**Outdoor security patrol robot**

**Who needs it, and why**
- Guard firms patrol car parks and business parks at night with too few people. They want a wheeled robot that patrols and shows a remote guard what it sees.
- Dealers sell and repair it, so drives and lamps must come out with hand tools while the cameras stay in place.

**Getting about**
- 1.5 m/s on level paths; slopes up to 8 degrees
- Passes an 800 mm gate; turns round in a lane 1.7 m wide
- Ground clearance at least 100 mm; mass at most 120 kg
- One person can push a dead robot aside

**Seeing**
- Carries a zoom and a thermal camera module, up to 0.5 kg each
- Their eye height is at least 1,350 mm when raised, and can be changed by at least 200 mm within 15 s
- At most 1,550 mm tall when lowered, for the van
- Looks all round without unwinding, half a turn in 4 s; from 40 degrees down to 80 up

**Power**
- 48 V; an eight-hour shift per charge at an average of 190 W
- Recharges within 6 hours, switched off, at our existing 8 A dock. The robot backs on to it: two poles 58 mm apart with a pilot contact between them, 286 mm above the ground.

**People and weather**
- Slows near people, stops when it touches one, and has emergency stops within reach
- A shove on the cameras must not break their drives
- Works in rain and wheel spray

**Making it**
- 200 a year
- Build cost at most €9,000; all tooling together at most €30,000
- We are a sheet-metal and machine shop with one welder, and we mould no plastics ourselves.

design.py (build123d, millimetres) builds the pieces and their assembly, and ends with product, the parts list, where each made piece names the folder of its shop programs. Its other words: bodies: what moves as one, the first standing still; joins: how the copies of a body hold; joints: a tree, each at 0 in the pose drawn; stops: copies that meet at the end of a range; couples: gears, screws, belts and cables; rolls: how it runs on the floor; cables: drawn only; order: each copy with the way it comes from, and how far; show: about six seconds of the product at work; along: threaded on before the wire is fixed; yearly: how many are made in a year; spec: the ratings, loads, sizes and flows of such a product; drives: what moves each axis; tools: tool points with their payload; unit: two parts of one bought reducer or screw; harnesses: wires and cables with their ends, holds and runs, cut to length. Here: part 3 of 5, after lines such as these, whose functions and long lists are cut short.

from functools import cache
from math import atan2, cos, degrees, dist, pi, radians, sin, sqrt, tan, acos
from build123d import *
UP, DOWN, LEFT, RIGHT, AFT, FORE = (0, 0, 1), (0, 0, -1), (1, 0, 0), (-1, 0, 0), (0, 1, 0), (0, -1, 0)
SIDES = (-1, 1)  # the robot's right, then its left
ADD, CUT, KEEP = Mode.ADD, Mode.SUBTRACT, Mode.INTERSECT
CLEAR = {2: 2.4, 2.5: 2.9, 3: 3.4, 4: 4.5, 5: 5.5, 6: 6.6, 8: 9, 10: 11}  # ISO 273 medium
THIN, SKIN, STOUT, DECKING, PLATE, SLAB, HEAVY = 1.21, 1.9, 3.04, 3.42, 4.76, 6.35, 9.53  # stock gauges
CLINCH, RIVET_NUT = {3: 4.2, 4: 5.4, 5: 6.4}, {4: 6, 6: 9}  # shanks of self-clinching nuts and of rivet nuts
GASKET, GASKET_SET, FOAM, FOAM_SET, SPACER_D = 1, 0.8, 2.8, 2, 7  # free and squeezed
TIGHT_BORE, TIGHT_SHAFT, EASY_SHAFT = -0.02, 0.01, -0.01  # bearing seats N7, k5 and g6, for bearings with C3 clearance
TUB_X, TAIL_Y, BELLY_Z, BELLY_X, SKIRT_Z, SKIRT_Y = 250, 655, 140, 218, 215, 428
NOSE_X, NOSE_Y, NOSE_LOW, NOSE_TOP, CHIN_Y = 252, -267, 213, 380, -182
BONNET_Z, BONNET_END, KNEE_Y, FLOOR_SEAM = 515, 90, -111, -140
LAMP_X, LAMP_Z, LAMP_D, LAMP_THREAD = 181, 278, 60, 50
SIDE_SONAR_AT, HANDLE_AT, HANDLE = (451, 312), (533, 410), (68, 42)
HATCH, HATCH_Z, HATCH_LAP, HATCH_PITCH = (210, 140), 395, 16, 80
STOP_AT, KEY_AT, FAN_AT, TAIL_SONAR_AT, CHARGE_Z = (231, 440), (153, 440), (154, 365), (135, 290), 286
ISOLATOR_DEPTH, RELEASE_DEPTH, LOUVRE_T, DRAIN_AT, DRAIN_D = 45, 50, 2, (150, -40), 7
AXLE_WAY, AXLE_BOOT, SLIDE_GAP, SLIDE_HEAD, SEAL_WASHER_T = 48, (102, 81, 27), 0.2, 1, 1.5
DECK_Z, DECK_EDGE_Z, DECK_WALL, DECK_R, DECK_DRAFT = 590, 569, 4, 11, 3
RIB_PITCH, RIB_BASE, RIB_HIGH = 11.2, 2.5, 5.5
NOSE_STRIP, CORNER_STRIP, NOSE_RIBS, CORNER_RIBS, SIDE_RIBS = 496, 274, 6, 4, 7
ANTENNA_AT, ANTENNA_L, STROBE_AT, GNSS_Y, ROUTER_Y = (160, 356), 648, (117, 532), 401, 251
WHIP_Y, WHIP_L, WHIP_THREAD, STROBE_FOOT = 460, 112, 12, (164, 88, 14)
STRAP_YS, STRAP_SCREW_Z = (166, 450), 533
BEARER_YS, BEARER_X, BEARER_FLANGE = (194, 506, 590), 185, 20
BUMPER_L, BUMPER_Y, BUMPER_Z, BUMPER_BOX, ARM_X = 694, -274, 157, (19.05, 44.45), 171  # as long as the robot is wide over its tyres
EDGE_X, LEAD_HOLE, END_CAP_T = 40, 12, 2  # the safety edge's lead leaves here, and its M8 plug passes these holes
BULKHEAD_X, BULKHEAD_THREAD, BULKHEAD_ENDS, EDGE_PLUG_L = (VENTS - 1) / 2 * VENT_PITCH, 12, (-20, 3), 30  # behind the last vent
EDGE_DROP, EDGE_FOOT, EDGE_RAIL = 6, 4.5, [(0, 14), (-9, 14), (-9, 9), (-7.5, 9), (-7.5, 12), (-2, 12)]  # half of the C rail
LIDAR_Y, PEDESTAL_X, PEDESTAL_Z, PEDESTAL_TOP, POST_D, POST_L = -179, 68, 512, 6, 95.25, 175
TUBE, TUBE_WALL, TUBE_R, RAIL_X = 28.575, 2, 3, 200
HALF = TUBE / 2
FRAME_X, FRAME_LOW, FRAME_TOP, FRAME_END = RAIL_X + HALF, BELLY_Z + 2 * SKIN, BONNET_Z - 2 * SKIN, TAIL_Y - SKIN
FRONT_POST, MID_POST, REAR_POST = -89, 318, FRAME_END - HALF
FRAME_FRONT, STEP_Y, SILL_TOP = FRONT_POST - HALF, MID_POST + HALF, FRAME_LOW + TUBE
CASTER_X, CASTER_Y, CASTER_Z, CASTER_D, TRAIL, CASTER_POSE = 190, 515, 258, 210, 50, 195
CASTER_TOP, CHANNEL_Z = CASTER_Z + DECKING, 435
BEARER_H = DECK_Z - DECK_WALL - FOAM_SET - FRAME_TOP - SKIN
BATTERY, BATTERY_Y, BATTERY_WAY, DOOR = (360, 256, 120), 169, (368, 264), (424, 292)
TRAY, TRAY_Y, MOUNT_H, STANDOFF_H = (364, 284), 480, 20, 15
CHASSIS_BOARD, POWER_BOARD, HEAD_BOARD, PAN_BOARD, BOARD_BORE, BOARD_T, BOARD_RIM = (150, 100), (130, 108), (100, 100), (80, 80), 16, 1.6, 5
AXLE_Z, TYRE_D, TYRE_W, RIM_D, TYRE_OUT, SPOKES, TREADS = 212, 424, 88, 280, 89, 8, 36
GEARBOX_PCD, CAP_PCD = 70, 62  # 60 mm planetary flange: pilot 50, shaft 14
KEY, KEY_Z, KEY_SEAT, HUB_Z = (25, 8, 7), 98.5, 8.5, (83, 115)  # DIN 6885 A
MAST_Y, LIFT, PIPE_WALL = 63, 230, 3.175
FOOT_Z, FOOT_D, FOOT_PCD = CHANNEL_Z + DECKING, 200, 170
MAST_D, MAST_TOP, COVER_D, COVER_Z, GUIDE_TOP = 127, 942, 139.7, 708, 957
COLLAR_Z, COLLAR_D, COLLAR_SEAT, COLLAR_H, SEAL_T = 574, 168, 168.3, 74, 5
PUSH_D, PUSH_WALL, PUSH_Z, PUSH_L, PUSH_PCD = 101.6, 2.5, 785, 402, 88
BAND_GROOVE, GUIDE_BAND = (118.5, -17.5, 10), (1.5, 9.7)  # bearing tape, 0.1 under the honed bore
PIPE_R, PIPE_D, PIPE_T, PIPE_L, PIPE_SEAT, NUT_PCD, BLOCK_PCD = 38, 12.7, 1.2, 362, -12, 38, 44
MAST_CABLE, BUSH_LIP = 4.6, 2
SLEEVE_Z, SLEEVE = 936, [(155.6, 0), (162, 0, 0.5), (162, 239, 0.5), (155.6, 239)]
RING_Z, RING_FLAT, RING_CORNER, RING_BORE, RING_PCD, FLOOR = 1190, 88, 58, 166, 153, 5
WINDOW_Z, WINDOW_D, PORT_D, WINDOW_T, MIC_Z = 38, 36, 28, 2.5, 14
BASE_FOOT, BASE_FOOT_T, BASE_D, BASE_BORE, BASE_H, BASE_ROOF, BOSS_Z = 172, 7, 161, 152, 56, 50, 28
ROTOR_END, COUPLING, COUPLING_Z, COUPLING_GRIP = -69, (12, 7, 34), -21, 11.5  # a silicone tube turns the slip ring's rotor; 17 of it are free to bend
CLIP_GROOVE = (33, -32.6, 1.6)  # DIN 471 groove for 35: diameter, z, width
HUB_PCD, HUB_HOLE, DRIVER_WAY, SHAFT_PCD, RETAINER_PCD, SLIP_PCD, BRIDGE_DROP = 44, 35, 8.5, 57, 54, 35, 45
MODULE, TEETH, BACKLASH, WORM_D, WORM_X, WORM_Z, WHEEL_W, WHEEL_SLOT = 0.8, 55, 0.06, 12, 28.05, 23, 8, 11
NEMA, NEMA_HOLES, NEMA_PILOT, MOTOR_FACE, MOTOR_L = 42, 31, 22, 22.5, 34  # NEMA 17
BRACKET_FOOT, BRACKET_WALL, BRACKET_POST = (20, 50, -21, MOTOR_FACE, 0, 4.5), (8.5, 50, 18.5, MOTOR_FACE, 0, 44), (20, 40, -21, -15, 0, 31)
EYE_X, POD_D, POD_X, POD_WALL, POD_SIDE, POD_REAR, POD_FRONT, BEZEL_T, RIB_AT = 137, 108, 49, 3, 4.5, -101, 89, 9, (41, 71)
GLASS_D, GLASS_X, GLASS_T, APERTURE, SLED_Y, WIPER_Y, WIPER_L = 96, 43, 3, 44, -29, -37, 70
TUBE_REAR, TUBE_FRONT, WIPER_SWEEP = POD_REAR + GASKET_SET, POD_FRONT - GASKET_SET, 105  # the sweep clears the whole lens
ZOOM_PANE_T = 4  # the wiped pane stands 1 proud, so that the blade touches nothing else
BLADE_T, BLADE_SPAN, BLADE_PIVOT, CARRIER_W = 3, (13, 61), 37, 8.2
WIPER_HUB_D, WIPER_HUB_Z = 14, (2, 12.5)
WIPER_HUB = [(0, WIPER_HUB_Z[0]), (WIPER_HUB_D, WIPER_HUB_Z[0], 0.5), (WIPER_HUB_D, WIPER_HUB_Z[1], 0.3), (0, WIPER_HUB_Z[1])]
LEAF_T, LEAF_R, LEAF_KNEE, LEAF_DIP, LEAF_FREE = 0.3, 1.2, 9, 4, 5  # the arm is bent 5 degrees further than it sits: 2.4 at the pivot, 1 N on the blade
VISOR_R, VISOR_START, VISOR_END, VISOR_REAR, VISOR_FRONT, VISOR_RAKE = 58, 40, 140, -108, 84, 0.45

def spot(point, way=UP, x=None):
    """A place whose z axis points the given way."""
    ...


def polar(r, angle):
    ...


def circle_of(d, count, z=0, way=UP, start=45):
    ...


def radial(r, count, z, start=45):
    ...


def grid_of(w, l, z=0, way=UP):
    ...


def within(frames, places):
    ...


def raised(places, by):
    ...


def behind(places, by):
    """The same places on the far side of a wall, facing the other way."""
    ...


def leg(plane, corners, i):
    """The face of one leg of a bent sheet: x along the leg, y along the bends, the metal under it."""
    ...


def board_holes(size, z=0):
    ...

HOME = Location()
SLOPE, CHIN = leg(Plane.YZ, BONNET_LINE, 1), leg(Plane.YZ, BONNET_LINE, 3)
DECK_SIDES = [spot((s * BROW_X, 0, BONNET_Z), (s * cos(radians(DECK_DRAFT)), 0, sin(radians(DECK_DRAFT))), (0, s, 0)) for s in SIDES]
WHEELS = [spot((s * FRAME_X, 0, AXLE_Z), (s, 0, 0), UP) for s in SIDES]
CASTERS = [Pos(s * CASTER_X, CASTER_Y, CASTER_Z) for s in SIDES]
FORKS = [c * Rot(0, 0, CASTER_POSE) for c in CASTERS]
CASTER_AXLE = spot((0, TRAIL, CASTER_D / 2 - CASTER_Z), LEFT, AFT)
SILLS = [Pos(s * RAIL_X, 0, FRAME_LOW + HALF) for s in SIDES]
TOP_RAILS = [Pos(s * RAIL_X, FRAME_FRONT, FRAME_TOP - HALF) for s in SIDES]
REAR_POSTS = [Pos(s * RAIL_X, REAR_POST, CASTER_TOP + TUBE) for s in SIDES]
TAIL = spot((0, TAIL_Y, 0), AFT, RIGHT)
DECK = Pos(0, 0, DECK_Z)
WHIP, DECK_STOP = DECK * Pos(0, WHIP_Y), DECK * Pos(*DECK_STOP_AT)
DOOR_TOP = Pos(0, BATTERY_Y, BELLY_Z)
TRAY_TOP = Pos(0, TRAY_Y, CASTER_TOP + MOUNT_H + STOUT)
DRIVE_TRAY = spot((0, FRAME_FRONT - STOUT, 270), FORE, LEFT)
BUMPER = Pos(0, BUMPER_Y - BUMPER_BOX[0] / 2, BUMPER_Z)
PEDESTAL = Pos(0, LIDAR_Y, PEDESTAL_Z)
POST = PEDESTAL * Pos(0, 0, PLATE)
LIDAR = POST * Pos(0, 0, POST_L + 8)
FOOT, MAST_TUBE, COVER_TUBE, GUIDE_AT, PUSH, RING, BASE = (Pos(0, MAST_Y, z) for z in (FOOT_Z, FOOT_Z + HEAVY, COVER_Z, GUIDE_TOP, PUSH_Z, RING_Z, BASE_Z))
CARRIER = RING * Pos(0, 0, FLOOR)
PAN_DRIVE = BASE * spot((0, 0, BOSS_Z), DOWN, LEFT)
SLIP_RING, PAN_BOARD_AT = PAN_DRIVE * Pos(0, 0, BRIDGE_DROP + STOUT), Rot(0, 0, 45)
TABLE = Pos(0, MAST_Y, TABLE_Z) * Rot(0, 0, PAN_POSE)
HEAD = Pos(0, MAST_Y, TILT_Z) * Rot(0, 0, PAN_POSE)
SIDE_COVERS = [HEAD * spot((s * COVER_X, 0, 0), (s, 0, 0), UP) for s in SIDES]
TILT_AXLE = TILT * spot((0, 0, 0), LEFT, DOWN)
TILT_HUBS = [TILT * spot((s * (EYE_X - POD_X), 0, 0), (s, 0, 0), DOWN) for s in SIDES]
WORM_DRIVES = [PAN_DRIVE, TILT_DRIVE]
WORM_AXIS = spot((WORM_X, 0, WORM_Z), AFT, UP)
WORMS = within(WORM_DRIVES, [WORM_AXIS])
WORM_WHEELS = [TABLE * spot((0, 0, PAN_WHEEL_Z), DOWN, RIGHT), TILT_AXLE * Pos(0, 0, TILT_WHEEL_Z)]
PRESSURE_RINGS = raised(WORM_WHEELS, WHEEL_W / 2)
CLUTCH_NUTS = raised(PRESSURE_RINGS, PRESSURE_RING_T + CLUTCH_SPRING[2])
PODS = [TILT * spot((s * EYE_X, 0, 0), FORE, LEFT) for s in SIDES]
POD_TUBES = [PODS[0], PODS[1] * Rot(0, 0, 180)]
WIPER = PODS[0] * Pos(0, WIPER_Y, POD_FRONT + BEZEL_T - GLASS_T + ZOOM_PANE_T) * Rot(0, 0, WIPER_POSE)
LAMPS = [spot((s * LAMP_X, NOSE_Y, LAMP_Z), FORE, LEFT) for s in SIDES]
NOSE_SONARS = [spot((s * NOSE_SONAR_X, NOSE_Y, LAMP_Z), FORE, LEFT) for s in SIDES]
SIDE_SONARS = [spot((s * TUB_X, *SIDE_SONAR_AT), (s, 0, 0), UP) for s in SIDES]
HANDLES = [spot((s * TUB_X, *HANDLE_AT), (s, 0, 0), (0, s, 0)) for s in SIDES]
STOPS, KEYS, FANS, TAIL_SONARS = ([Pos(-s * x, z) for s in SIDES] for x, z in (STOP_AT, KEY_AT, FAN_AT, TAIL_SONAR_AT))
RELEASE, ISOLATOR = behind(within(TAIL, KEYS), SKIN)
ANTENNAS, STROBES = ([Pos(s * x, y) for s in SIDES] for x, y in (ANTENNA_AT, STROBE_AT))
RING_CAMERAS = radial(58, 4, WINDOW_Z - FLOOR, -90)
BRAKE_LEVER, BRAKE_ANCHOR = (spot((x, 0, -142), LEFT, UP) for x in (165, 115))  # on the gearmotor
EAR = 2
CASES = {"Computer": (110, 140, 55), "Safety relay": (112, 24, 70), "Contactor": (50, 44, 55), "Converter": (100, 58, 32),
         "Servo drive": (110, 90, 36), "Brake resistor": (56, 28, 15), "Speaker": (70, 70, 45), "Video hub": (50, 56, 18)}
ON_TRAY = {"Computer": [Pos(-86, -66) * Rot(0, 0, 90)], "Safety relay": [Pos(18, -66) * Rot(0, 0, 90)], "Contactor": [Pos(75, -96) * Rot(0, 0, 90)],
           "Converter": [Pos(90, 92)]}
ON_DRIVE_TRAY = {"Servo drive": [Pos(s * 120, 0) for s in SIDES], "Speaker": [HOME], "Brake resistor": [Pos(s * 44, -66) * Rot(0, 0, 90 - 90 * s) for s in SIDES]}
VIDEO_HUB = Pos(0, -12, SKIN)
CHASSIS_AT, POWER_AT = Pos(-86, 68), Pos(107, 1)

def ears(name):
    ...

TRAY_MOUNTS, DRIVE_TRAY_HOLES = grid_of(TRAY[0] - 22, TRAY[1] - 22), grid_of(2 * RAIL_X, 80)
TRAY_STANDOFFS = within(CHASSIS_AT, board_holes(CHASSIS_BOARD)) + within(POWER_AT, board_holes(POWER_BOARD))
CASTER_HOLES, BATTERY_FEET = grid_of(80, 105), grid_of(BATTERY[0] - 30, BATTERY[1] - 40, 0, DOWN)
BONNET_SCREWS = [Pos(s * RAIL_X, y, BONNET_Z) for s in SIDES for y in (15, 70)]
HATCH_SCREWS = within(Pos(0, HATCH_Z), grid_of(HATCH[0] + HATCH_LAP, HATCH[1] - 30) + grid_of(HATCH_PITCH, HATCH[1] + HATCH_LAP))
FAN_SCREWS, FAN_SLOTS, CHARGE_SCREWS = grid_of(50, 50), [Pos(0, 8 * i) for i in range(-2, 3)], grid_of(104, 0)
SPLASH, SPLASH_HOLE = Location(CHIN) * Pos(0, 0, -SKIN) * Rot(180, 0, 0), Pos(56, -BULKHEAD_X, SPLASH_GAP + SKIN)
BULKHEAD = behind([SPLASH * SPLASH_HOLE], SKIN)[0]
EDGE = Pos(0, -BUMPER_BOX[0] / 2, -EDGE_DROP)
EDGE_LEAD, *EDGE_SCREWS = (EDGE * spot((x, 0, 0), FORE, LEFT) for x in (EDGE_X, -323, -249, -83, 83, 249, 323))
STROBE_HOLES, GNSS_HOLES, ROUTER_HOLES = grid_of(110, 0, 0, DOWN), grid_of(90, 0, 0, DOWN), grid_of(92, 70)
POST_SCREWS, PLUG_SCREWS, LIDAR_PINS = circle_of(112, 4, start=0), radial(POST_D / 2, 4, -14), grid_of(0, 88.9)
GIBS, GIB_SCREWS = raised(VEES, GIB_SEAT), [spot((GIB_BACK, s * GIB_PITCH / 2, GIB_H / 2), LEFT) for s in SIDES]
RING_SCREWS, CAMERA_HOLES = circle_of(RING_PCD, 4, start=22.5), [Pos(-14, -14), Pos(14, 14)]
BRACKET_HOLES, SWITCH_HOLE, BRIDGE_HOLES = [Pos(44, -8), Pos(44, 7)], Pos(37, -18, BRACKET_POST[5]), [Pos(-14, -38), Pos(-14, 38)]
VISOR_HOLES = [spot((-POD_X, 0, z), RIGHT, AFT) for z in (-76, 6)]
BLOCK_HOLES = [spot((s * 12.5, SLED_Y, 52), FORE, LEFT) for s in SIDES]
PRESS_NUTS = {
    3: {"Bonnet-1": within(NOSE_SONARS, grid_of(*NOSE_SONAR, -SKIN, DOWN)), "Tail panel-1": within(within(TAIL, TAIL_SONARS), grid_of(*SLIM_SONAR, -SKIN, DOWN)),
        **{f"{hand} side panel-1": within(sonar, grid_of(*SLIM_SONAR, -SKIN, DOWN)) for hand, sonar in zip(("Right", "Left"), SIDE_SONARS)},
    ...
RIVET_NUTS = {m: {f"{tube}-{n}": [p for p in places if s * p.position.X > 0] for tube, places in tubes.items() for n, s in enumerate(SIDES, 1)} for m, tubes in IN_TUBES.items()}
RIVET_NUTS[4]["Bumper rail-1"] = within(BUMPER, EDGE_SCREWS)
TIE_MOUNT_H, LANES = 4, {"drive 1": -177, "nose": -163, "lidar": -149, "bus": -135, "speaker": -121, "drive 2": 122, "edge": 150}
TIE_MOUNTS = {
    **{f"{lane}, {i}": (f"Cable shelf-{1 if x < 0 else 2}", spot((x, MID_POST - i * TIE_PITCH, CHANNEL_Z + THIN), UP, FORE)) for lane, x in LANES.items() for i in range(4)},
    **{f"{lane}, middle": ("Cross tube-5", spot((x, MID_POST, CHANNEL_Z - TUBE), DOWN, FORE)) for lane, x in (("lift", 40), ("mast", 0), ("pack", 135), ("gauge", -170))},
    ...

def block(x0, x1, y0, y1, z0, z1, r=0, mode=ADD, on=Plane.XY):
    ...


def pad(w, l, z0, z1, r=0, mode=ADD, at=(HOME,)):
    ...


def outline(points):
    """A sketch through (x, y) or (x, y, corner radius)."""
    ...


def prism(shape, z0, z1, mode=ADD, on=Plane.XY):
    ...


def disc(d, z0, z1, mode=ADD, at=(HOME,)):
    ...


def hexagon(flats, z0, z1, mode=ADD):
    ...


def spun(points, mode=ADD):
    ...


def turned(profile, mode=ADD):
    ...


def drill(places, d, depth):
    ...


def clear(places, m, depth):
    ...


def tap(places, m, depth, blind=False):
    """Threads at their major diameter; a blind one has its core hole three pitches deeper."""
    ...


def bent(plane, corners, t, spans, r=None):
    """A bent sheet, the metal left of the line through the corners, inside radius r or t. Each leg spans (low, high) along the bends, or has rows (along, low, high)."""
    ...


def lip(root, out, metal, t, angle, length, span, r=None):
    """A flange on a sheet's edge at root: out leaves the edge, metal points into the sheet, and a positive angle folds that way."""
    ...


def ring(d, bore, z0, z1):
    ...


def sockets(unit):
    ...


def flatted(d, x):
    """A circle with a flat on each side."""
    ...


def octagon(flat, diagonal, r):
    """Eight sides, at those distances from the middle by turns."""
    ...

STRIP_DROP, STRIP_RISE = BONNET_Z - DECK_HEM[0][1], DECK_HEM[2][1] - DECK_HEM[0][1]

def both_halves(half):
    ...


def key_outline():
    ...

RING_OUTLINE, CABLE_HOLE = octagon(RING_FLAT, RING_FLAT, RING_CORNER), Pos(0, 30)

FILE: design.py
def make_left_visor():
    """A rolled roof with a skirt on the outer side, raked at the front."""
    knee = (VISOR_R - POD_X * cos(radians(VISOR_START))) / sin(radians(VISOR_START))
    with BuildLine(Plane.XY.offset(VISOR_REAR)) as section:
        FilletPolyline((POD_X, -knee), (POD_X, knee), polar(VISOR_R, VISOR_START), radius=THIN)
        CenterArc((0, 0), VISOR_R, VISOR_START, VISOR_END - VISOR_START)
    rake = Plane(origin=(0, 0, VISOR_FRONT), z_dir=(0, -VISOR_RAKE, 1))
    inside = [Face.extrude(edge, (0, 0, 240)).split(rake, Keep.BOTTOM) for edge in section.edges()]
    with BuildPart() as p:
        for face in inside:
            add(Solid.thicken(face, -THIN))
        clear(behind(VISOR_HOLES, 2 * POD_X + THIN), 3, THIN)
    return p.part


def make_right_visor():
    with BuildPart() as p:
        mirror(make_left_visor(), Plane.YZ)
    return p.part


ARM_SCREW, LEAF_SCREWS = spot((0, WIPER_HUB_D / 2, 5.5), AFT), grid_of(9, 0, WIPER_HUB_Z[1] + LEAF_T)
BLADE_PIN = spot((BLADE_PIVOT, 0, BLADE_T + SLAB / 2), AFT, LEFT)


def make_wiper_hub():
    with BuildPart() as p:
        turned(WIPER_HUB)
        disc(4.02, *WIPER_HUB_Z, CUT)
        tap([ARM_SCREW], 3, WIPER_HUB_D / 2)
        tap(raised(LEAF_SCREWS, -LEAF_T), 2, 5, blind=True)
    return p.part


def make_wiper_arm():
    """A leaf spring with two ears, between which the blade rocks."""
    root, reach, ear = WIPER_HUB_Z[1], BLADE_PIVOT + 5 - LEAF_KNEE, 4
    x, z = polar(reach, -LEAF_DIP)
    line, fold = [(0, root), (LEAF_KNEE, root), (LEAF_KNEE + x, root + z)], CARRIER_W / 2 + 0.15 - LEAF_R
    slope = leg(Plane.XZ, line, 1)
    with BuildPart() as p:
        bent(Plane.XZ, line, LEAF_T, [(-4.5, 4.5), [(along, -y, y) for along, y in ((0, 4.5), (9, 5), (reach - 13, 4.5), (reach - 10, fold), (reach, fold))]], LEAF_R)
        disc(WIPER_HUB_D, root, root + LEAF_T)
        for s in SIDES:
            lip(slope.from_local_coords((reach - ear - 1, 0, -LEAF_T)) + Vector(0, s * fold), (0, s, 0), slope.z_dir, LEAF_T, 90, 7.6, (-ear, ear), LEAF_R)
        disc(3.1, -6, 6, CUT, [BLADE_PIN])
        clear(LEAF_SCREWS, 2, LEAF_T)
    return p.part


def make_blade_carrier():
    edge = [(BLADE_SPAN[0], 1.6), (BLADE_PIVOT - 10, 2), (BLADE_PIVOT - 5, CARRIER_W / 2), (BLADE_PIVOT + 5, CARRIER_W / 2), (BLADE_PIVOT + 10, 2), (WIPER_L, 1.6)]
    with BuildPart() as p:
        prism(both_halves(edge), BLADE_T, BLADE_T + SLAB)
        disc(3 + TIGHT_BORE, -6, 6, CUT, [BLADE_PIN])
    return p.part


# ======== Bought parts
SCREW_HEADS = {"ISO4762": {2: (3.8, 1.5), 2.5: (4.5, 2), 3: (5.5, 2.5), 4: (7, 3), 5: (8.5, 4), 6: (10, 5), 8: (13, 6), 10: (16, 8)},
               "ISO7380": {3: (5.7, 2), 4: (7.6, 2.5), 5: (9.5, 3), 6: (10.5, 4)}, "ISO4026": {3: (0, 1.5), 4: (0, 2), 5: (0, 2.5), 6: (0, 3)}}


@cache
def make_screw(standard, m, length):
    head, key = SCREW_HEADS[standard][m]
    top = {"ISO4762": m, "ISO7380": 0.55 * m}.get(standard, 0)
    crown = {"ISO4762": [(head / 2, 0), (head / 2, top, m / 10)], "ISO7380": [(head / 2, 0), (head / 2, 0.1 * m), (0.4 * head, 0.36 * m), (0.42 * m, top)]}.get(standard, [])
    with BuildPart() as p:
        spun([(0, -length), (0.4 * m, -length), (m / 2, 0.1 * m - length), (m / 2, 0), *crown, (0, top)])
        hexagon(key, top - 0.4 * m, top, CUT)
    return p.part

def lock_nut(m, flats, high, over):
    with BuildPart() as p:
        hexagon(flats, 0, high)
        disc(flats - 1, high, over)
        disc(m, 0, over, CUT)
    return p.part


def panel_nut(m, flats):
    with BuildPart() as p:
        hexagon(flats, 0, 5)
        disc(m, 0, 5, CUT)
    return p.part


def plain_ring(d, bore, width):
    with BuildPart() as p:
        ring(d, bore, 0, width)
    return p.part


def plain_pin(d, length):
    with BuildPart() as p:
        turned([(0, 0), (d, 0, 0.2), (d, length, 0.2), (0, length)])
    return p.part


BEARINGS = {"6205": (25, 52, 15), "6201": (12, 32, 10), "6807": (35, 47, 7), "6804": (20, 32, 7), "695": (5, 13, 4)}


def bearing_ring(name, inner):
    bore, d, width = BEARINGS[name]
    race = bore + 0.32 * (d - bore)
    return plain_ring(race, bore, width) if inner else plain_ring(d, race + 0.2, width)


def make_worm_bearing_outer():
    with BuildPart() as p:
        add(bearing_ring("695", False))
        ring(15, 12, 0, 1)
    return p.part


def standoff(m, flats, length):
    with BuildPart() as p:
        hexagon(flats, 0, length)
        disc(m, -6, 0)
        disc(m, length - 8, length, CUT)
    return p.part


def make_slide_bush():
    with BuildPart() as p:
        ring(SPACER_D, 4.3, -SKIN, SLIDE_GAP)
        ring(2 * SPACER_D, 4.3, SLIDE_GAP, SLIDE_GAP + SLIDE_HEAD)
    return p.part


def make_rubber_mount():
    with BuildPart() as p:
        disc(20, 0, MOUNT_H)
        disc(5, -10, 0)
        disc(5, MOUNT_H - 8, MOUNT_H, CUT)
    return p.part


def make_wheel_key():
    with BuildPart() as p:
        prism(key_outline(), KEY_SEAT, KEY_SEAT + KEY[2], on=Plane.YZ)
    return p.part


def make_circlip():
    """Two flat turns without lugs, wound into the groove: 41 across while it passes the shaft."""
    with BuildPart() as p:
        ring(39, CLIP_GROOVE[0], 0.1, CLIP_GROOVE[2])
        block(0, 25, -2, 2, 0, 2, mode=CUT)
    return p.part


def make_wiper_blade():  # its lip is bent 0.3 by the glass
    with BuildPart() as p:
        half = [(0.3, -0.3), (0.3, BLADE_T - 1), (1.5, BLADE_T - 1), (1.5, BLADE_T)]
        prism(half + [(-y, z) for y, z in half[::-1]], *BLADE_SPAN, on=Plane.YZ)
    return p.part


def o_ring(bore, cord):
    with BuildPart() as p:
        Torus((bore + cord) / 2, cord / 2)
    return p.part


def lip_seal(shaft, d, width):
    with BuildPart() as p:
        turned([(shaft + 2, 0), (d + 0.2, 0), (d + 0.2, width), (shaft + 2, width), (shaft - 0.8, width / 2)])
    return p.part


def make_pan_seal():  # 7 high in a gap of 6
    with BuildPart() as p:
        turned([(100, 0), (108, 0), (108, 3), (103, 3), (110, 6.2), (109, 7), (100, 3.4)])
    return p.part


def make_blanking_plug():
    with BuildPart() as p:
        turned([(0, -POD_SIDE), (DRIVER_WAY + 1, -POD_SIDE, 1), (DRIVER_WAY + 1, 0, 1), (0, 0)])
    return p.part


def make_grommet():
    with BuildPart() as p:
        turned([(MAST_CABLE, -10), (12.5, -10), (14.5, -8), (12.5, -8), (12.5, 0), (16, 0), (16, 2), (MAST_CABLE, 2)])
    return p.part


def make_lead_grommet():  # it lines both walls of the bumper rail
    with BuildPart() as p:
        turned([(3.4, -BUMPER_BOX[0]), (LEAD_HOLE, -BUMPER_BOX[0], 0.8), (LEAD_HOLE, -4), (LEAD_HOLE + 1.4, -TUBE_WALL), (LEAD_HOLE, -TUBE_WALL), (LEAD_HOLE, 0),
                (LEAD_HOLE + 3, 0), (LEAD_HOLE + 3, 1.5), (3.4, 1.5)])
    return p.part


def make_edge_socket():  # M8 to IEC 61076-2-104 at both ends
    inner, outer = BULKHEAD_ENDS
    with BuildPart() as p:
        hexagon(15, 0, outer)
        disc(BULKHEAD_THREAD, inner, 0)
        drill([Pos(0, 0, outer), spot((0, 0, inner), DOWN)], 8, 7)
    return p.part


def make_edge_plug():
    with BuildPart() as p:
        turned([(0, -6), (8, -6, 0.5), (8, 0), (10, 0), (10, 8), (9, 8), (9, 20), (5, EDGE_PLUG_L), (0, EDGE_PLUG_L)])
    return p.part


def make_bumper_cap():
    w, h = (side - 2 * TUBE_WALL for side in BUMPER_BOX)
    with BuildPart() as p:
        pad(*BUMPER_BOX, 0, END_CAP_T, TUBE_R)
        chamfer(p.edges().group_by(Axis.Z)[-1], 0.8)
        pad(w - 1.5, h - 1.5, -11, 0, 1)
        pad(w + 0.06, h + 0.06, -1, 0, 1, at=[Pos(0, 0, z) for z in (-3, -6, -9)])
        pad(w - 4.5, h - 4.5, -11, 0, 1, CUT)
    return p.part


def press_nut(m, d, high):
    with BuildPart() as p:
        turned([(m, -0.9), (CLINCH[m], -0.9), (CLINCH[m], 0), (d, 0), (d, high), (m, high)])
    return p.part


def rivet_nut(m):  # as set, folded behind the wall
    with BuildPart() as p:
        d, fold, end = RIVET_NUT[m], -TUBE_WALL - 1.2, -2 * m - 0.7
        turned([(m, end), (d, end, 0.4), (d, fold), (d + 2, fold), (d + 2, -TUBE_WALL), (d + 0.1, -TUBE_WALL), (d + 0.1, -0.5), (d + 1, -0.5), (d + 1, 0), (m + 0.8, 0), (m + 0.8, fold), (m, fold)])
    return p.part


def make_tie_mount():
    with BuildPart() as p:
        pad(12.5, 12.5, 0, 1, 1)
        pad(8, 5, 1, TIE_MOUNT_H)
        pad(4, 5, 1, 2.8, mode=CUT)
    return p.part


def make_pipe_bush():
    bore = PIPE_D - 2 * PIPE_T
    with BuildPart() as p:
        turned([(MAST_CABLE, -10), (bore, -10, 0.5), (bore, 0), (PIPE_D, 0), (PIPE_D, BUSH_LIP, 0.5), (MAST_CABLE, BUSH_LIP)])
    return p.part


def make_rim():
    """Eight swept spokes that flare into the lip, in front of a closed dish."""
    r, (low, high) = RIM_D / 2, (z - TYRE_OUT for z in HUB_Z)
    with BuildPart() as p:
        spun([(12.5, low), (30, low), (30, 2), (123, 2), (123, -37), (r, -37, 1.5), (r, -32), (127, -32), (127, 32), (r, 32), (r, 38, 2), (129, 38), (123, 30), (123, 20), (84, 4, 120), (34, 16), (34, 36), (27, 36), (27, 31), (27.7, 31), (27.7, high), (12.5, high)])
        with BuildSketch(Plane.XY.offset(24)):
            with PolarLocations(0, SPOKES, 12):
                add(outline([(31, -5), (62, -1, 60), (100, -4, 40), (126, -14), (126, 13), (102, 4, 30), (62, 6, 60), (31, 5)]))
        extrude(amount=11)
        block(0, 15.8, -KEY[1] / 2, KEY[1] / 2, low, high, mode=CUT)
        disc(8, 4, 30, at=[Pos(*polar(104, 80))])  # valve
    return p.part


def make_tyre():
    r, w = TYRE_D / 2, TYRE_W / 2
    half = [(127, 32), (RIM_D / 2, 32), (RIM_D / 2 + 1, 37), (168, w + 1, 60), (r - 13, w - 5, 12), (r - 2.5, 17), (r - 7, 16.5), (r - 7, 13.5), (r - 1.5, 13), (r, 4)]
    room = [(127, 26), (168, w - 6), (r - 18, w - 11), (r - 10, 10)]
    with BuildPart() as p:
        spun(half + [(q[0], -q[1], *q[2:]) for q in half[::-1] + room] + room[::-1])
        for out, across, length, step in ((r - 3, 30, 28, 0), (r, 10, 8, 0.5)):
            with Locations(*[Rot(0, 0, (i + step + s / 4) * 360 / TREADS) * Pos(out, 0, s * across) * Rot(0, -s * across / 1.5, 0) for s in SIDES for i in range(TREADS)]):
                Box(18 - 8 * step, 3.5 + 20 * step, length, mode=CUT)
    return p.part


def make_hub_cap():
    with BuildPart() as p:
        spun([(25, 28), (26.8, 28), (27.4, 30.4), (27.4, 31), (26.9, 31), (26.9, 36), (33, 36), (32, 41, 2), (23, 42), (22, 41), (20, 43), (0, 44), (0, 40.5), (19, 40), (25, 38)])
    return p.part


def make_gearmotor():
    """Flange, two planetary stages, the bevel corner, and the servo with its encoder and brake; a Bowden cable pulls the brake's release lever."""
    corner = Plane(spot((0, 0, -104), LEFT, AFT))
    with BuildPart() as p:
        pad(62, 62, -SLAB - 8, -SLAB, 4)
        disc(58, -135, -SLAB)
        disc(50, -SLAB, -2)
        disc(38, 0, 40, at=[Location(corner)])
        block(-30, 30, -30, 30, 38, 205, 7, on=corner)
        for joint in (62, 140, 185):
            prism(outline([(-31, -31), (31, -31), (31, 31), (-31, 31)]) - outline([(-29, -29, 7), (29, -29, 7), (29, 29, 7), (-29, 29, 7)]), joint, joint + 1, CUT, corner)
        for place, thick in ((BRAKE_LEVER, 4), (BRAKE_ANCHOR, 6)):
            pad(24, 12, 0, thick, 3, at=[place])
        disc(20.2, -30, 0, CUT)
        clear(circle_of(GEARBOX_PCD, 4, -SLAB), 5, 8)
        sockets("Gearmotor")
    return p.part


def make_gearmotor_shaft():
    with BuildPart() as p:
        turned([(0, -30), (20, -30), (20, -1), (14, -1), (14, 24, 0.5), (0, 24)])
        block(0, 9, -2.5, 2.5, 2, 20)
    return p.part


def make_caster_plate():
    with BuildPart() as p:
        pad(104, 132, -5, 0, 10)
        disc(84, -17, -5)
        disc(20, -27, -17)
        clear(CASTER_HOLES, 10, 5)
    return p.part


def make_caster_fork():
    z = CASTER_AXLE.position.Z
    with BuildPart() as p:
        prism([(-34, -17), (34, -17), (34, -45), (TRAIL + 22, z - 18, 16), (TRAIL - 14, z - 18, 16), (-34, -30)], -39, 39, on=Plane.YZ)
        block(-35, 35, -60, 100, -200, -27, mode=CUT)
        disc(20.2, -27, -17, CUT)
        disc(12, -39, 39, at=[CASTER_AXLE])
        disc(20, 39, 46, at=[CASTER_AXLE, *behind([CASTER_AXLE], 0)])
    return p.part


def make_caster_wheel():
    half = [(6.1, 34.8), (16, 34.8), (18, 14), (52, 14), (58, 28), (78, 33, 20), (CASTER_D / 2, 26, 18)]
    with BuildPart() as p:
        spun(half + [(q[0], -q[1], *q[2:]) for q in half[::-1]])
    return p.part


def make_battery():
    """A steel case with four tapped feet, a grip in each end, and two shrouded sockets that a hand reaches from behind the wheels."""
    with BuildPart() as p:
        pad(*BATTERY[:2], 0, BATTERY[2], 6)
        pad(110, 50, 55, 85, 4, CUT, grid_of(0, BATTERY[1]))
        pad(110, 20, 85, 105, 4, CUT, grid_of(0, BATTERY[1] - 30))
        tap(BATTERY_FEET, 6, 11)
        sockets("Battery")
    return p.part


TERMINALS = {"Contactor": grid_of(34, 0, CASES["Contactor"][2]), "Isolator": grid_of(34, 0, ISOLATOR_DEPTH)}


def cased(name):
    length, width, high = CASES[name]
    with BuildPart() as p:
        pad(length, width, 0, high, 3)
        pad(length + 22, min(width - 8, 24), 0, EAR, 3)
        clear(ears(name), 4, EAR)
        if name in TERMINALS:
            drill(TERMINALS[name], 6, 8)
        if name == "Speaker":
            drill([Pos(0, 0, high)], 60, 4)
        if name in ("Computer", "Converter"):
            pad(length, 6, 0, 3, mode=CUT, at=[Pos(0, s * width / 2, z) for s in SIDES for z in range(6, high - 5, 6)])
        sockets(name)
    return p.part


def make_isolator():
    with BuildPart() as p:
        pad(50, 36, 0, ISOLATOR_DEPTH, 3)
        ring(22, 12.2, -12, 0)
        drill(TERMINALS["Isolator"], 6, 8)
    return p.part


def make_isolator_key():
    with BuildPart() as p:
        disc(12, -15, 0)
        block(-28, -14, -15, 15, -3, 3, 4, on=Plane.ZX)
    return p.part


def make_brake_release():  # the first millimetre of its pull opens both contacts of the block on its side
    with BuildPart() as p:
        disc(30, 0, RELEASE_DEPTH)
        ring(22, 12.2, -12, 0)
        block(-10, 10, -29, -10, 10, 36, 1)
        sockets("Brake release")
    return p.part


def make_release_handle():  # locked until its key is in; pulled and turned a quarter, it holds both brakes open and traps the key
    with BuildPart() as p:
        disc(12, -23, 0)
        pad(12, 50, -31, -22, 5)
        disc(20, -35, -18)
        disc(13, -35, -34.5, CUT)
        pad(1.8, 8, -35, -24, mode=CUT)
    return p.part


def make_fan_louvre():
    with BuildPart() as p:
        pad(60, 60, 0, LOUVRE_T, 4)
        pad(40, 5, 0, LOUVRE_T, mode=CUT, at=FAN_SLOTS)
        for slot in FAN_SLOTS:
            prism([(3, LOUVRE_T), (5, LOUVRE_T), (-2, LOUVRE_T + 7), (-3, LOUVRE_T + 6)], -20, 20, on=Plane(slot * Location(Plane.YZ)))
        clear(raised(FAN_SCREWS, LOUVRE_T), 4, LOUVRE_T)
    return p.part


def make_headlamp():
    with BuildPart() as p:
        spun([(0, -28), (LAMP_THREAD / 2, -28), (LAMP_THREAD / 2, 0), (LAMP_D / 2, 0), (LAMP_D / 2, 4, 1), (28, 4), (28, 2), (0, 2)])
        with Locations(*circle_of(36, 6, 3.5, start=30), Pos(0, 0, 3.5)):
            Cone(8, 5, 3)
        sockets("Headlamp")
    return p.part


def sonar(name, pattern, eye, drop):
    w, h = pattern
    eyes = [Pos(s * 13, -drop) for s in SIDES]
    with BuildPart() as p:
        pad(w + 8, h + 8, 0, 2, 4)
        pad(w - 8, h - 8, -18, 0, 2)
        if drop:
            pad(eye - 5, eye + drop, 2, 4, 8, at=[place * Pos(0, 2 * drop) for place in eyes])
        disc(eye, 2, 5, at=eyes)
        disc(eye - 7, 3, 5, CUT, eyes)
        clear(grid_of(w, h, 2), 3, 2)
        sockets(name)
    return p.part


def make_pocket_handle():
    with BuildPart() as p:
        pad(HANDLE[0] + 8, HANDLE[1] + 8, 0, 1.5, 3)
        pad(*HANDLE, -22, 0, 2)
        pad(HANDLE[0] - 4, HANDLE[1] - 4, -20, 1.5, 2, CUT)
    return p.part


def make_stop_button():
    with BuildPart() as p:
        spun([(0, -36), (11, -36), (11, 0), (15, 0), (15, 8), (9, 8), (9, 14), (20, 14), (20, 24, 6), (0, 26)])
        sockets("Stop button")
    return p.part


def make_fan():
    with BuildPart() as p:
        pad(60, 60, -20, 0, 4)
        disc(56, -20, 0, CUT)
        disc(26, -20, -2)
        pad(58, 4, -20, -17, at=[HOME, Rot(0, 0, 90)])
        clear(FAN_SCREWS, 4, 20)
        sockets("Fan")
    return p.part


def make_charge_block():  # the short pilot pad between the two poles parts first
    with BuildPart() as p:
        pad(116, 34, 0, 4, 4)
        pad(90, 26, -8, 0, 2)
        pad(28, 18, 4, 7, 2, at=grid_of(58, 0))
        pad(12, 18, 4, 5.5, 2)
        clear(raised(CHARGE_SCREWS, 4), 4, 4)
        sockets("Charge block")
    return p.part


def make_safety_edge():
    half = [(-EDGE_FOOT, 8.5), (-7.5, 10.5), (-7.5, 9), (-9, 9), (-9, 14), (-14, 14), (-16, 11), (-37, 12, 7)]  # its barbed foot clips into the C rail
    with BuildPart() as p:
        prism(both_halves(half), -BUMPER_L / 2, BUMPER_L / 2, on=Plane.YZ)
    return p.part


def make_strobe_base():
    with BuildPart() as p:
        pad(*STROBE_FOOT[:2], 0, 12, STROBE_FOOT[2])
        chamfer(p.edges().group_by(Axis.Z)[-1], 2)
        drill([spot((x, s * STROBE_FOOT[1] / 2, 7), (0, s, 0)) for s in SIDES for x in (-64, 64)], 5, 2)  # the sunk screws of its lens
        tap(STROBE_HOLES, 4, 8)
        sockets("Strobe base")
    return p.part


def make_strobe_skirt():
    w, l, r = STROBE_FOOT
    with BuildPart() as p:
        pad(w + 4, l + 4, 0, 4, r + 2)
        pad(w, l, 0, 4, r, CUT)
    return p.part


def make_strobe_lens():
    with BuildPart() as p:
        loft([Pos(0, 0, z) * outline([(-x, -y, 11), (x, -y, 11), (x, y, 11), (-x, y, 11)]) for x, y, z in ((78, 40, 12), (76, 38, 26), (70, 32, 32))], ruled=True)
        pad(5, 52, 32, 33.5, at=[Pos(12 * i, 0) for i in range(-5, 6)])
        pad(125, 3, 32, 33, at=[Pos(0, 12 * i) for i in range(-2, 3)])
    return p.part


def make_satellite_antenna():
    with BuildPart() as p:
        loft([Pos(0, 0, z) * outline([(-x, -y, 14), (x, -y, 14), (x, y, 14), (-x, y, 14)]) for x, y, z in ((64, 38, 4), (59, 33, 33))], ruled=True)
        fillet(p.edges().group_by(Axis.Z)[-1], 7)
        pad(132, 80, 0, 4, 16)
        tap(GNSS_HOLES, 4, 8)
        sockets("Satellite antenna")
    return p.part


def make_rod_antenna():
    with BuildPart() as p:
        turned([(0, -14), (16, -14), (16, 0), (36, 0), (36, 4), (31, 4), (31, 24, 3), (22, 24), (22, 84), (20, 86), (20, ANTENNA_L - 24), (22, ANTENNA_L - 24), (22, ANTENNA_L, 3), (0, ANTENNA_L)])
        sockets("Rod antenna")
    return p.part


def make_whip_antenna():
    with BuildPart() as p:
        turned([(0, -13), (WHIP_THREAD, -13), (WHIP_THREAD, 0), (22, 0), (22, 4), (8, 14), (4, 26), (4, WHIP_L - 8), (6, WHIP_L - 8), (6, WHIP_L, 1), (0, WHIP_L)])
        pad(8.4, 8.4, -13, -10, 2, CUT)
    return p.part


def make_router():
    with BuildPart() as p:
        pad(110, 88, -30, 0, 4)
        tap(ROUTER_HOLES, 4, 8)
        sockets("Router")
    return p.part


def make_lidar_base():
    with BuildPart() as p:
        turned([(0, 0), (112, 0, 1), (112, 20), (0, 20)])
        tap(behind([HOME], 0), 6, 12)
        disc(4.05, 0, 6, CUT, LIDAR_PINS)
        sockets("Lidar base")
    return p.part


def make_lidar_window():
    with BuildPart() as p:
        turned([(0, 20), (111, 20), (111, 74), (112, 74), (112, 103), (87, 103), (87, 108, 0.5), (0, 108)])
    return p.part


def make_lift_motor():
    with BuildPart() as p:
        block(-23, 23, -40, 23, -54, -18, 5)
        disc(34, 40, 115, at=[spot((0, 0, -36), FORE)])
        disc(16.2, -54, -18, CUT)
        clear(circle_of(BLOCK_PCD, 4, -18), 4, 36)
        sockets("Lift motor")
    return p.part


def make_lift_output():
    with BuildPart() as p:
        disc(16, -55, -10)
        prism(flatted(10.02, 4.01), -55, -10, CUT)
    return p.part


SCREW_TOP = PUSH_Z + 2 - FOOT_Z
SCREW_ENDS = [Pos(0, 0, SCREW_TOP), spot((0, 0, -55), DOWN, LEFT)]


def make_lead_screw():
    with BuildPart() as p:
        disc(16, 0, SCREW_TOP)
        disc(12 + TIGHT_SHAFT, -10, 0)
        prism(flatted(10, 4), -55, -10)
        tap(SCREW_ENDS, 5, 12)
    return p.part


def make_lead_nut():
    with BuildPart() as p:
        turned([(16.1, -33), (48, -33), (48, -25), (28, -25), (28, 2, 0.5), (16.1, 2)])
        clear(circle_of(NUT_PCD, 4, -25), 5, 8)
    return p.part


def make_guide_band():
    with BuildPart() as p:
        ring(BAND_GROOVE[0] + 2 * GUIDE_BAND[0], BAND_GROOVE[0], 0, GUIDE_BAND[1])
        block(0, MAST_D, -1.5, 1.5, 0, GUIDE_BAND[1], mode=CUT)
    return p.part


def make_ring_camera():
    with BuildPart() as p:
        pad(34, 34, 0, 4, 2)
        disc(18, 4, 12)
        disc(14, 12, 23)
        clear(raised(CAMERA_HOLES, 4), 2, 4)
        sockets("Ring camera")
    return p.part


def make_infrared_lamp():
    with BuildPart() as p:
        turned([(0, -14), (PORT_D - 0.2, -14, 0.5), (PORT_D - 0.2, 0), (WINDOW_D - 0.4, 0), (WINDOW_D - 0.4, WINDOW_T), (18, WINDOW_T), (18, 0), (0, 0)])
        sockets("Infrared lamp")
    return p.part


def make_infrared_lens():
    with BuildPart() as p:
        turned([(0, 0), (18, 0), (18, WINDOW_T), (15, WINDOW_T), (8, 0.8), (5, 2), (0, 2.4)])
    return p.part


def make_stepper():
    with BuildPart() as p:
        prism([(x, y) for x, y, _ in octagon(NEMA / 2, 27, 0)], MOTOR_FACE, MOTOR_FACE + MOTOR_L)
        disc(NEMA_PILOT, MOTOR_FACE - 2, MOTOR_FACE)
        disc(5.1, MOTOR_FACE - 2, MOTOR_FACE + 20, CUT)
        tap(grid_of(NEMA_HOLES, NEMA_HOLES, MOTOR_FACE, DOWN), 3, 5)
        sockets("Stepper")
    return p.part


def make_stepper_rotor():
    with BuildPart() as p:
        disc(5, 10.5, MOTOR_FACE + 20)
        block(2, 3, -3, 3, 10, 19, mode=CUT)
    return p.part


def make_home_switch():
    with BuildPart() as p:
        block(-21, 3.5, -5, 3, 0, 5)
        clear([Pos(0, 0, 5)], 2.5, 5)
        sockets("Home switch")
    return p.part


def make_slip_ring():
    with BuildPart() as p:
        turned([(0, 6), (22, 6), (22, 2.5), (44, 2.5), (44, 0), (22, 0), (22, -60, 1), (8.2, -60), (8.2, -40), (0, -40)])
        clear(circle_of(SLIP_PCD, 3, 2.5, start=60), 3, 2.5)
    return p.part


def make_slip_ring_rotor():
    with BuildPart() as p:
        turned([(0, -40), (8, -40), (8, ROTOR_END, 0.5), (0, ROTOR_END)])
    return p.part


def make_zoom_block():
    with BuildPart() as p:
        block(-25, 25, SLED_Y + SKIN, 27, 20, 78, 3)
        turned([(0, 78), (48, 78), (48, 88), (42, 88), (40, 86), (0, 87)])
        tap(BLOCK_HOLES, 3, 9)
        sockets("Zoom block")
    return p.part


def make_thermal_core():
    with BuildPart() as p:
        block(-22, 22, SLED_Y + SKIN, 22, 28, 66, 3)
        turned([(0, 66), (34, 66), (42, 76), (42, 88), (36, 88), (34, 86), (0, 87)])
        tap(BLOCK_HOLES, 3, 9)
        sockets("Thermal core")
    return p.part


def make_wiper_motor():
    with BuildPart() as p:
        block(-8, 8, WIPER_Y - 8, SLED_Y, 40, 86)
        block(-16, 16, SLED_Y - 2, SLED_Y, 46, 58)
        disc(4.1, 70, 86, CUT, [Pos(0, WIPER_Y)])
        clear(raised(BLOCK_HOLES, 2), 3, 2)
        sockets("Wiper motor")
    return p.part


def make_wiper_shaft():
    with BuildPart() as p:
        disc(4, -29, 11)
        block(-3, 3, 1.5, 3, BLADE_T, 11, mode=CUT)
    return p.part


def make_zoom_window():  # the parked blade slides on over its ground edge
    with BuildPart() as p:
        prism(flatted(GLASS_D, GLASS_X), 0, ZOOM_PANE_T)
        chamfer(p.edges().group_by(Axis.Z)[-1], 0.6)
        drill([Pos(0, WIPER_Y, ZOOM_PANE_T)], CLEAR[4], ZOOM_PANE_T)
    return p.part


# ======== Where the copies stand
def meshed(drive, wheel):
    """The worm's place, turned so that its thread lies in a gap of the wheel."""
    tooth = Plane(drive.inverse() * wheel).x_dir
    return drive * WORM_AXIS * Rot(0, 0, -90 - TEETH * degrees(atan2(tooth.Y, tooth.X)))


SPINDLES = [meshed(drive, wheel) for drive, wheel in zip(WORM_DRIVES, WORM_WHEELS)]
SLIM_SONARS = SIDE_SONARS + within(TAIL, TAIL_SONARS)
PANES = raised(PODS, POD_FRONT + BEZEL_T - GLASS_T)
STANDOFFS = within(TRAY_TOP, TRAY_STANDOFFS) + within(TABLE, board_holes(HEAD_BOARD, SLAB)) + within(SLIP_RING * PAN_BOARD_AT, board_holes(PAN_BOARD))
WORM_BEARINGS = within(WORMS, [spot((0, 0, BRACKET_POST[3] + 1), DOWN, LEFT), Pos(0, 0, BRACKET_POST[2] - 1)])
AT = {
    "Sill": SILLS,
    "Top rail": TOP_RAILS,
    "Rear rail": [Pos(s * RAIL_X, STEP_Y, CASTER_TOP + HALF) for s in SIDES],
    "Cross tube": [Pos(0, y, z - HALF) for y, z in ((FRONT_POST, SILL_TOP), (FRONT_POST, CHANNEL_Z), (FRONT_POST, FRAME_TOP), (MID_POST, CASTER_TOP + HALF), (MID_POST, CHANNEL_Z), (REAR_POST, FRAME_TOP))],
    "Front post": [Pos(s * RAIL_X, FRONT_POST, SILL_TOP) for s in SIDES],
    "Middle post": [Pos(s * RAIL_X, MID_POST, SILL_TOP) for s in SIDES],
    "Rear post": REAR_POSTS,
    "Drive plate": [spot((x, 0, AXLE_Z), LEFT, AFT) for x in (-FRAME_X, FRAME_X - SLAB)],
    "Chin plate": [Location(CHIN) * Pos(75, s * (ARM_X - 13), -SKIN - SLAB) * Rot(0, 0, 90 - 90 * s) for s in SIDES],
    "Caster deck": [Pos(0, TRAY_Y, CASTER_Z)],
    "Mast channel": [Pos(0, MAST_Y, CHANNEL_Z)],
    "Cable shelf": grid_of(298, 0, CHANNEL_Z),
    "Battery door": [DOOR_TOP],
    "Door seal": within(DOOR_TOP, grid_of(0, DOOR[1] - 14)),
    "Lidar shelf": raised([PEDESTAL], -PEDESTAL_TOP),
    "Bonnet": [HOME],
    "Left side panel": [HOME],
    "Right side panel": [HOME],
    "Belly pan": [HOME],
    "Tail panel": [TAIL],
    "Hatch": [TAIL * Pos(0, HATCH_Z, FOAM_SET)],
    "Hatch gasket": [TAIL * Pos(0, HATCH_Z)],
    "Rain dam": [Pos(0, 0, BONNET_Z + SEAL_T) * Rot(0, 180, 0), Pos(0, 0, BONNET_Z)],
    "Antenna plate": [DECK * at * Pos(0, 0, -DECK_WALL) * Rot(0, 0, 90 - 90 * s) for s, at in zip(SIDES, ANTENNAS)],
    "Deck cover": [HOME],
    "Splash plate": [SPLASH],
    "Soffit": [Pos(0, 0, FRAME_TOP + SKIN) * Rot(0, 180, 0), Pos(0, 0, FRAME_TOP)],
    "Deck strap": [Pos(0, y, FRAME_TOP + SKIN) for y in STRAP_YS],
    "Deck bearer": [Pos(0, y, FRAME_TOP + SKIN) for y in BEARER_YS],
    "Deck pad": [Pos(0, y - BEARER_FLANGE - SKIN, FRAME_TOP + SKIN + BEARER_H) for y in BEARER_YS],
    "Nose strip": [spot((0, NOSE_Y, NOSE_TOP - 2 - NOSE_RIBS * RIB_PITCH), FORE, LEFT)],
    "Corner strip": [spot((s * TUB_X, FRAME_END - 1, SKIRT_Z + 3 + CORNER_STRIP / 2), (s, 0, 0), (0, 0, s)) for s in SIDES],
    "Left side strip": [DECK_SIDES[1] * Pos(0, -STRIP_DROP)],
    "Right side strip": [DECK_SIDES[0] * Pos(0, -STRIP_DROP)],
    "Left bumper arm": [HOME],
    "Right bumper arm": [HOME],
    "Bumper rail": [BUMPER],
    "Edge rail": [BUMPER * EDGE],
    "Pedestal": [PEDESTAL],
    "Post foot": [PEDESTAL],
    "Lidar post": [POST],
    "Post plug": [LIDAR],
    "Lidar cap": [LIDAR],
    "Electronics tray": [TRAY_TOP],
    "Drive tray": [DRIVE_TRAY],
    "Chassis board": raised([TRAY_TOP * CHASSIS_AT], STANDOFF_H),
    "Power board": raised([TRAY_TOP * POWER_AT], STANDOFF_H),
    "Head board": raised([TABLE], SLAB + STANDOFF_H),
    "Pan board": raised([SLIP_RING * PAN_BOARD_AT], STANDOFF_H),
    "Axle housing": WHEELS,
    "Axle cap": WHEELS,
    "Axle": WHEELS,
    "Inner spacer": within(WHEELS, [Pos(0, 0, 38), Pos(0, 0, 68)]),
    "Outer spacer": raised(WHEELS, 38),
    "Wheel washer": raised(WHEELS, HUB_Z[1]),
    "Mast foot": [FOOT],
    "Mast tube": [MAST_TUBE],
    "Cover tube": [COVER_TUBE],
    "Cable pipe": [FOOT * Pos(0, PIPE_R)],
    "Pipe socket": [FOOT * Pos(0, PIPE_R)],
    "Coil guard": raised([FOOT], PIPE_L),
    "Lift block": [FOOT],
    "Guide ring": [GUIDE_AT],
    "Gib": within(GUIDE_AT, GIBS),
    "Piston": [PUSH],
    "Push tube": [PUSH],
    "Stop washer": within(FOOT, SCREW_ENDS),
    "Collar": [Pos(0, MAST_Y, COLLAR_Z)],
    "Collar seal": [Pos(0, MAST_Y, COLLAR_Z + COLLAR_H)],
    "Sleeve": [Pos(0, MAST_Y, SLEEVE_Z)],
    "Ring base": [RING],
    "Camera ring": [RING],
    "Camera carrier": [CARRIER],
    "Pan base": [BASE],
    "Pan spacer": raised([BASE], BOSS_Z + 10),
    "Pan sleeve": raised([BASE], BOSS_Z + 10),
    "Bearing retainer": raised([BASE], BASE_H),
    "Pan shaft": [TABLE],
    "Turntable": [TABLE],
    "Slip ring bridge": raised([PAN_DRIVE], BRIDGE_DROP),
    "Head body": [HEAD],
    "Side cover": SIDE_COVERS,
    "Tilt shaft": [TILT_AXLE],
    "Tilt hub": TILT_HUBS,
    "Worm bracket": WORM_DRIVES,
    "Worm": SPINDLES,
    "Worm wheel": WORM_WHEELS,
    "Pressure ring": PRESSURE_RINGS,
    "Clutch nut": CLUTCH_NUTS,
    "Camera housing": POD_TUBES,
    "Bezel": raised(PODS, POD_FRONT),
    "Thermal mask": PANES[1:],
    "Rear cap": raised(PODS, POD_REAR),
    "Sled": PODS,
    "Left visor": PODS[1:],
    "Right visor": PODS[:1],

    "Wiper hub": [WIPER],
    "Wiper arm": [WIPER],
    "Blade carrier": [WIPER],
    "Head gasket": [BASE],
    "Hub gasket": TILT_HUBS,
    "Housing gasket": within(PODS, [Pos(0, 0, TUBE_FRONT), Pos(0, 0, TUBE_REAR - GASKET)]),
    "Gearmotor": WHEELS,
    "Gearmotor shaft": WHEELS,
    "Axle bearing inner": within(WHEELS, [Pos(0, 0, 23), Pos(0, 0, 53)]),
    "Axle bearing outer": within(WHEELS, [Pos(0, 0, 23), Pos(0, 0, 53)]),
    "Axle seal": raised(WHEELS, 70),
    "Axle boot": raised(WHEELS, 10),
    "Wheel key": WHEELS,
    "Rim": raised(WHEELS, TYRE_OUT),
    "Tyre": raised(WHEELS, TYRE_OUT),
    "Hub cap": raised(WHEELS, TYRE_OUT),
    "Caster plate": CASTERS,
    "Caster fork": FORKS,
    "Caster wheel": within(FORKS, [CASTER_AXLE]),
    "Caster nut": behind(within(CASTERS, CASTER_HOLES), 5),
    "Foot nut": within(FOOT, circle_of(FOOT_PCD, 6, -DECKING, DOWN, 0)),
    "Battery": [DOOR_TOP],
    "Rubber mount": raised(within(TRAY_TOP, TRAY_MOUNTS), -STOUT - MOUNT_H),
    "Mount nut": behind(within(TRAY_TOP, TRAY_MOUNTS), STOUT + MOUNT_H + DECKING),
    "Fan nut": behind(within(TAIL, within(FANS, FAN_SCREWS)), SKIN + 20),
    "Hatch spacer": within(TAIL, HATCH_SCREWS),
    "Post spacer": raised(within(PEDESTAL, POST_SCREWS), -PEDESTAL_TOP),
    "Slide bush": BONNET_SCREWS,
    "Computer": within(TRAY_TOP, ON_TRAY["Computer"]),
    "Safety relay": within(TRAY_TOP, ON_TRAY["Safety relay"]),
    "Contactor": within(TRAY_TOP, ON_TRAY["Contactor"]),
    "Isolator": [ISOLATOR],
    "Isolator key": [ISOLATOR],
    "Brake release": [RELEASE],
    "Release handle": [RELEASE],
    "Converter": within(TRAY_TOP, ON_TRAY["Converter"]),
    "Servo drive": within(DRIVE_TRAY, ON_DRIVE_TRAY["Servo drive"]),
    "Speaker": within(DRIVE_TRAY, ON_DRIVE_TRAY["Speaker"]),
    "Brake resistor": within(DRIVE_TRAY, ON_DRIVE_TRAY["Brake resistor"]),
    "Board standoff": STANDOFFS,
    "Bridge standoff": within(PAN_DRIVE, BRIDGE_HOLES),
    "Headlamp": LAMPS,
    "Lamp nut": behind(LAMPS, SKIN),
    "Nose sonar": NOSE_SONARS,
    "Slim sonar": SLIM_SONARS,
    "Pocket handle": HANDLES,
    "Stop button": [*within(TAIL, STOPS), DECK_STOP],
    "Button nut": behind(within(TAIL, STOPS), SKIN) + within(TAIL, KEYS) + behind([DECK_STOP], DECK_WALL),
    "Fan louvre": within(TAIL, FANS),
    "Fan": raised(within(TAIL, FANS), -SKIN),
    "Charge block": [TAIL * Pos(0, CHARGE_Z)],
    "Safety edge": [BUMPER * EDGE],
    "Strobe base": within(DECK, STROBES),
    "Strobe skirt": within(DECK, STROBES),
    "Blue lens": [DECK * STROBES[0]],
    "Red lens": [DECK * STROBES[1]],
    "Satellite antenna": [DECK * Pos(0, GNSS_Y)],
    "Rod antenna": within(DECK, ANTENNAS),
    "Antenna nut": behind(within(DECK, ANTENNAS), DECK_WALL + STOUT),
    "Whip antenna": [WHIP],
    "Whip nut": behind([WHIP], DECK_WALL),
    "Sealing washer": within(DECK * Pos(0, ROUTER_Y), ROUTER_HOLES),
    "Router": [DECK * Pos(0, ROUTER_Y, -DECK_WALL)],
    "Lidar base": [LIDAR],
    "Lidar window": [LIDAR],
    "Lidar dowel": raised(within(LIDAR, LIDAR_PINS), -5),
    "Lift motor": [FOOT],
    "Lift output": [FOOT],
    "Lead screw": [FOOT],
    "Lead nut": [PUSH],
    "Guide band": raised([PUSH], BAND_GROOVE[1]),
    "Lift bearing inner": raised([FOOT], -10),
    "Lift bearing outer": raised([FOOT], -10),
    "Lead grommet": behind([BUMPER * EDGE_LEAD], BUMPER_BOX[0]),
    "Edge socket": [BULKHEAD],
    "Socket nut": behind([BULKHEAD], SKIN),
    "Edge plug": raised([BULKHEAD], BULKHEAD_ENDS[1]),
    "Bumper cap": [BUMPER * spot((s * (BUMPER_L / 2 - END_CAP_T), 0, 0), (s, 0, 0), AFT) for s in SIDES],
    "Press nut M3": sum(PRESS_NUTS[3].values(), []),
    "Press nut M4": sum(PRESS_NUTS[4].values(), []),
    "Press nut M5": sum(PRESS_NUTS[5].values(), []),
    "Rivet nut M4": sum(RIVET_NUTS[4].values(), []),
    "Rivet nut M6": sum(RIVET_NUTS[6].values(), []),
    "Tie mount": [place for _, place in TIE_MOUNTS.values()],
    "Pipe bush": [FOOT * Pos(0, PIPE_R, PIPE_L), FOOT * spot((0, PIPE_R, PIPE_SEAT + BUSH_LIP), DOWN)],
    "Grommet": [CARRIER * CABLE_HOLE],
    "Video hub": [CARRIER * VIDEO_HUB],
    "Ring camera": within(CARRIER, RING_CAMERAS),
    "Ring window": within(RING, radial(RING_FLAT - WINDOW_T, 4, WINDOW_Z, -90)),
    "Infrared lamp": within(RING, radial(RING_FLAT - WINDOW_T, 4, WINDOW_Z, -45)),
    "Infrared lens": within(RING, radial(RING_FLAT - WINDOW_T, 4, WINDOW_Z, -45)),
    "Pan bearing inner": [BASE * Pos(0, 0, z) for z in (BOSS_Z + 3, BASE_H - 7)],
    "Pan bearing outer": [BASE * Pos(0, 0, z) for z in (BOSS_Z + 3, BASE_H - 7)],
    "Circlip": raised([TABLE], CLIP_GROOVE[1]),
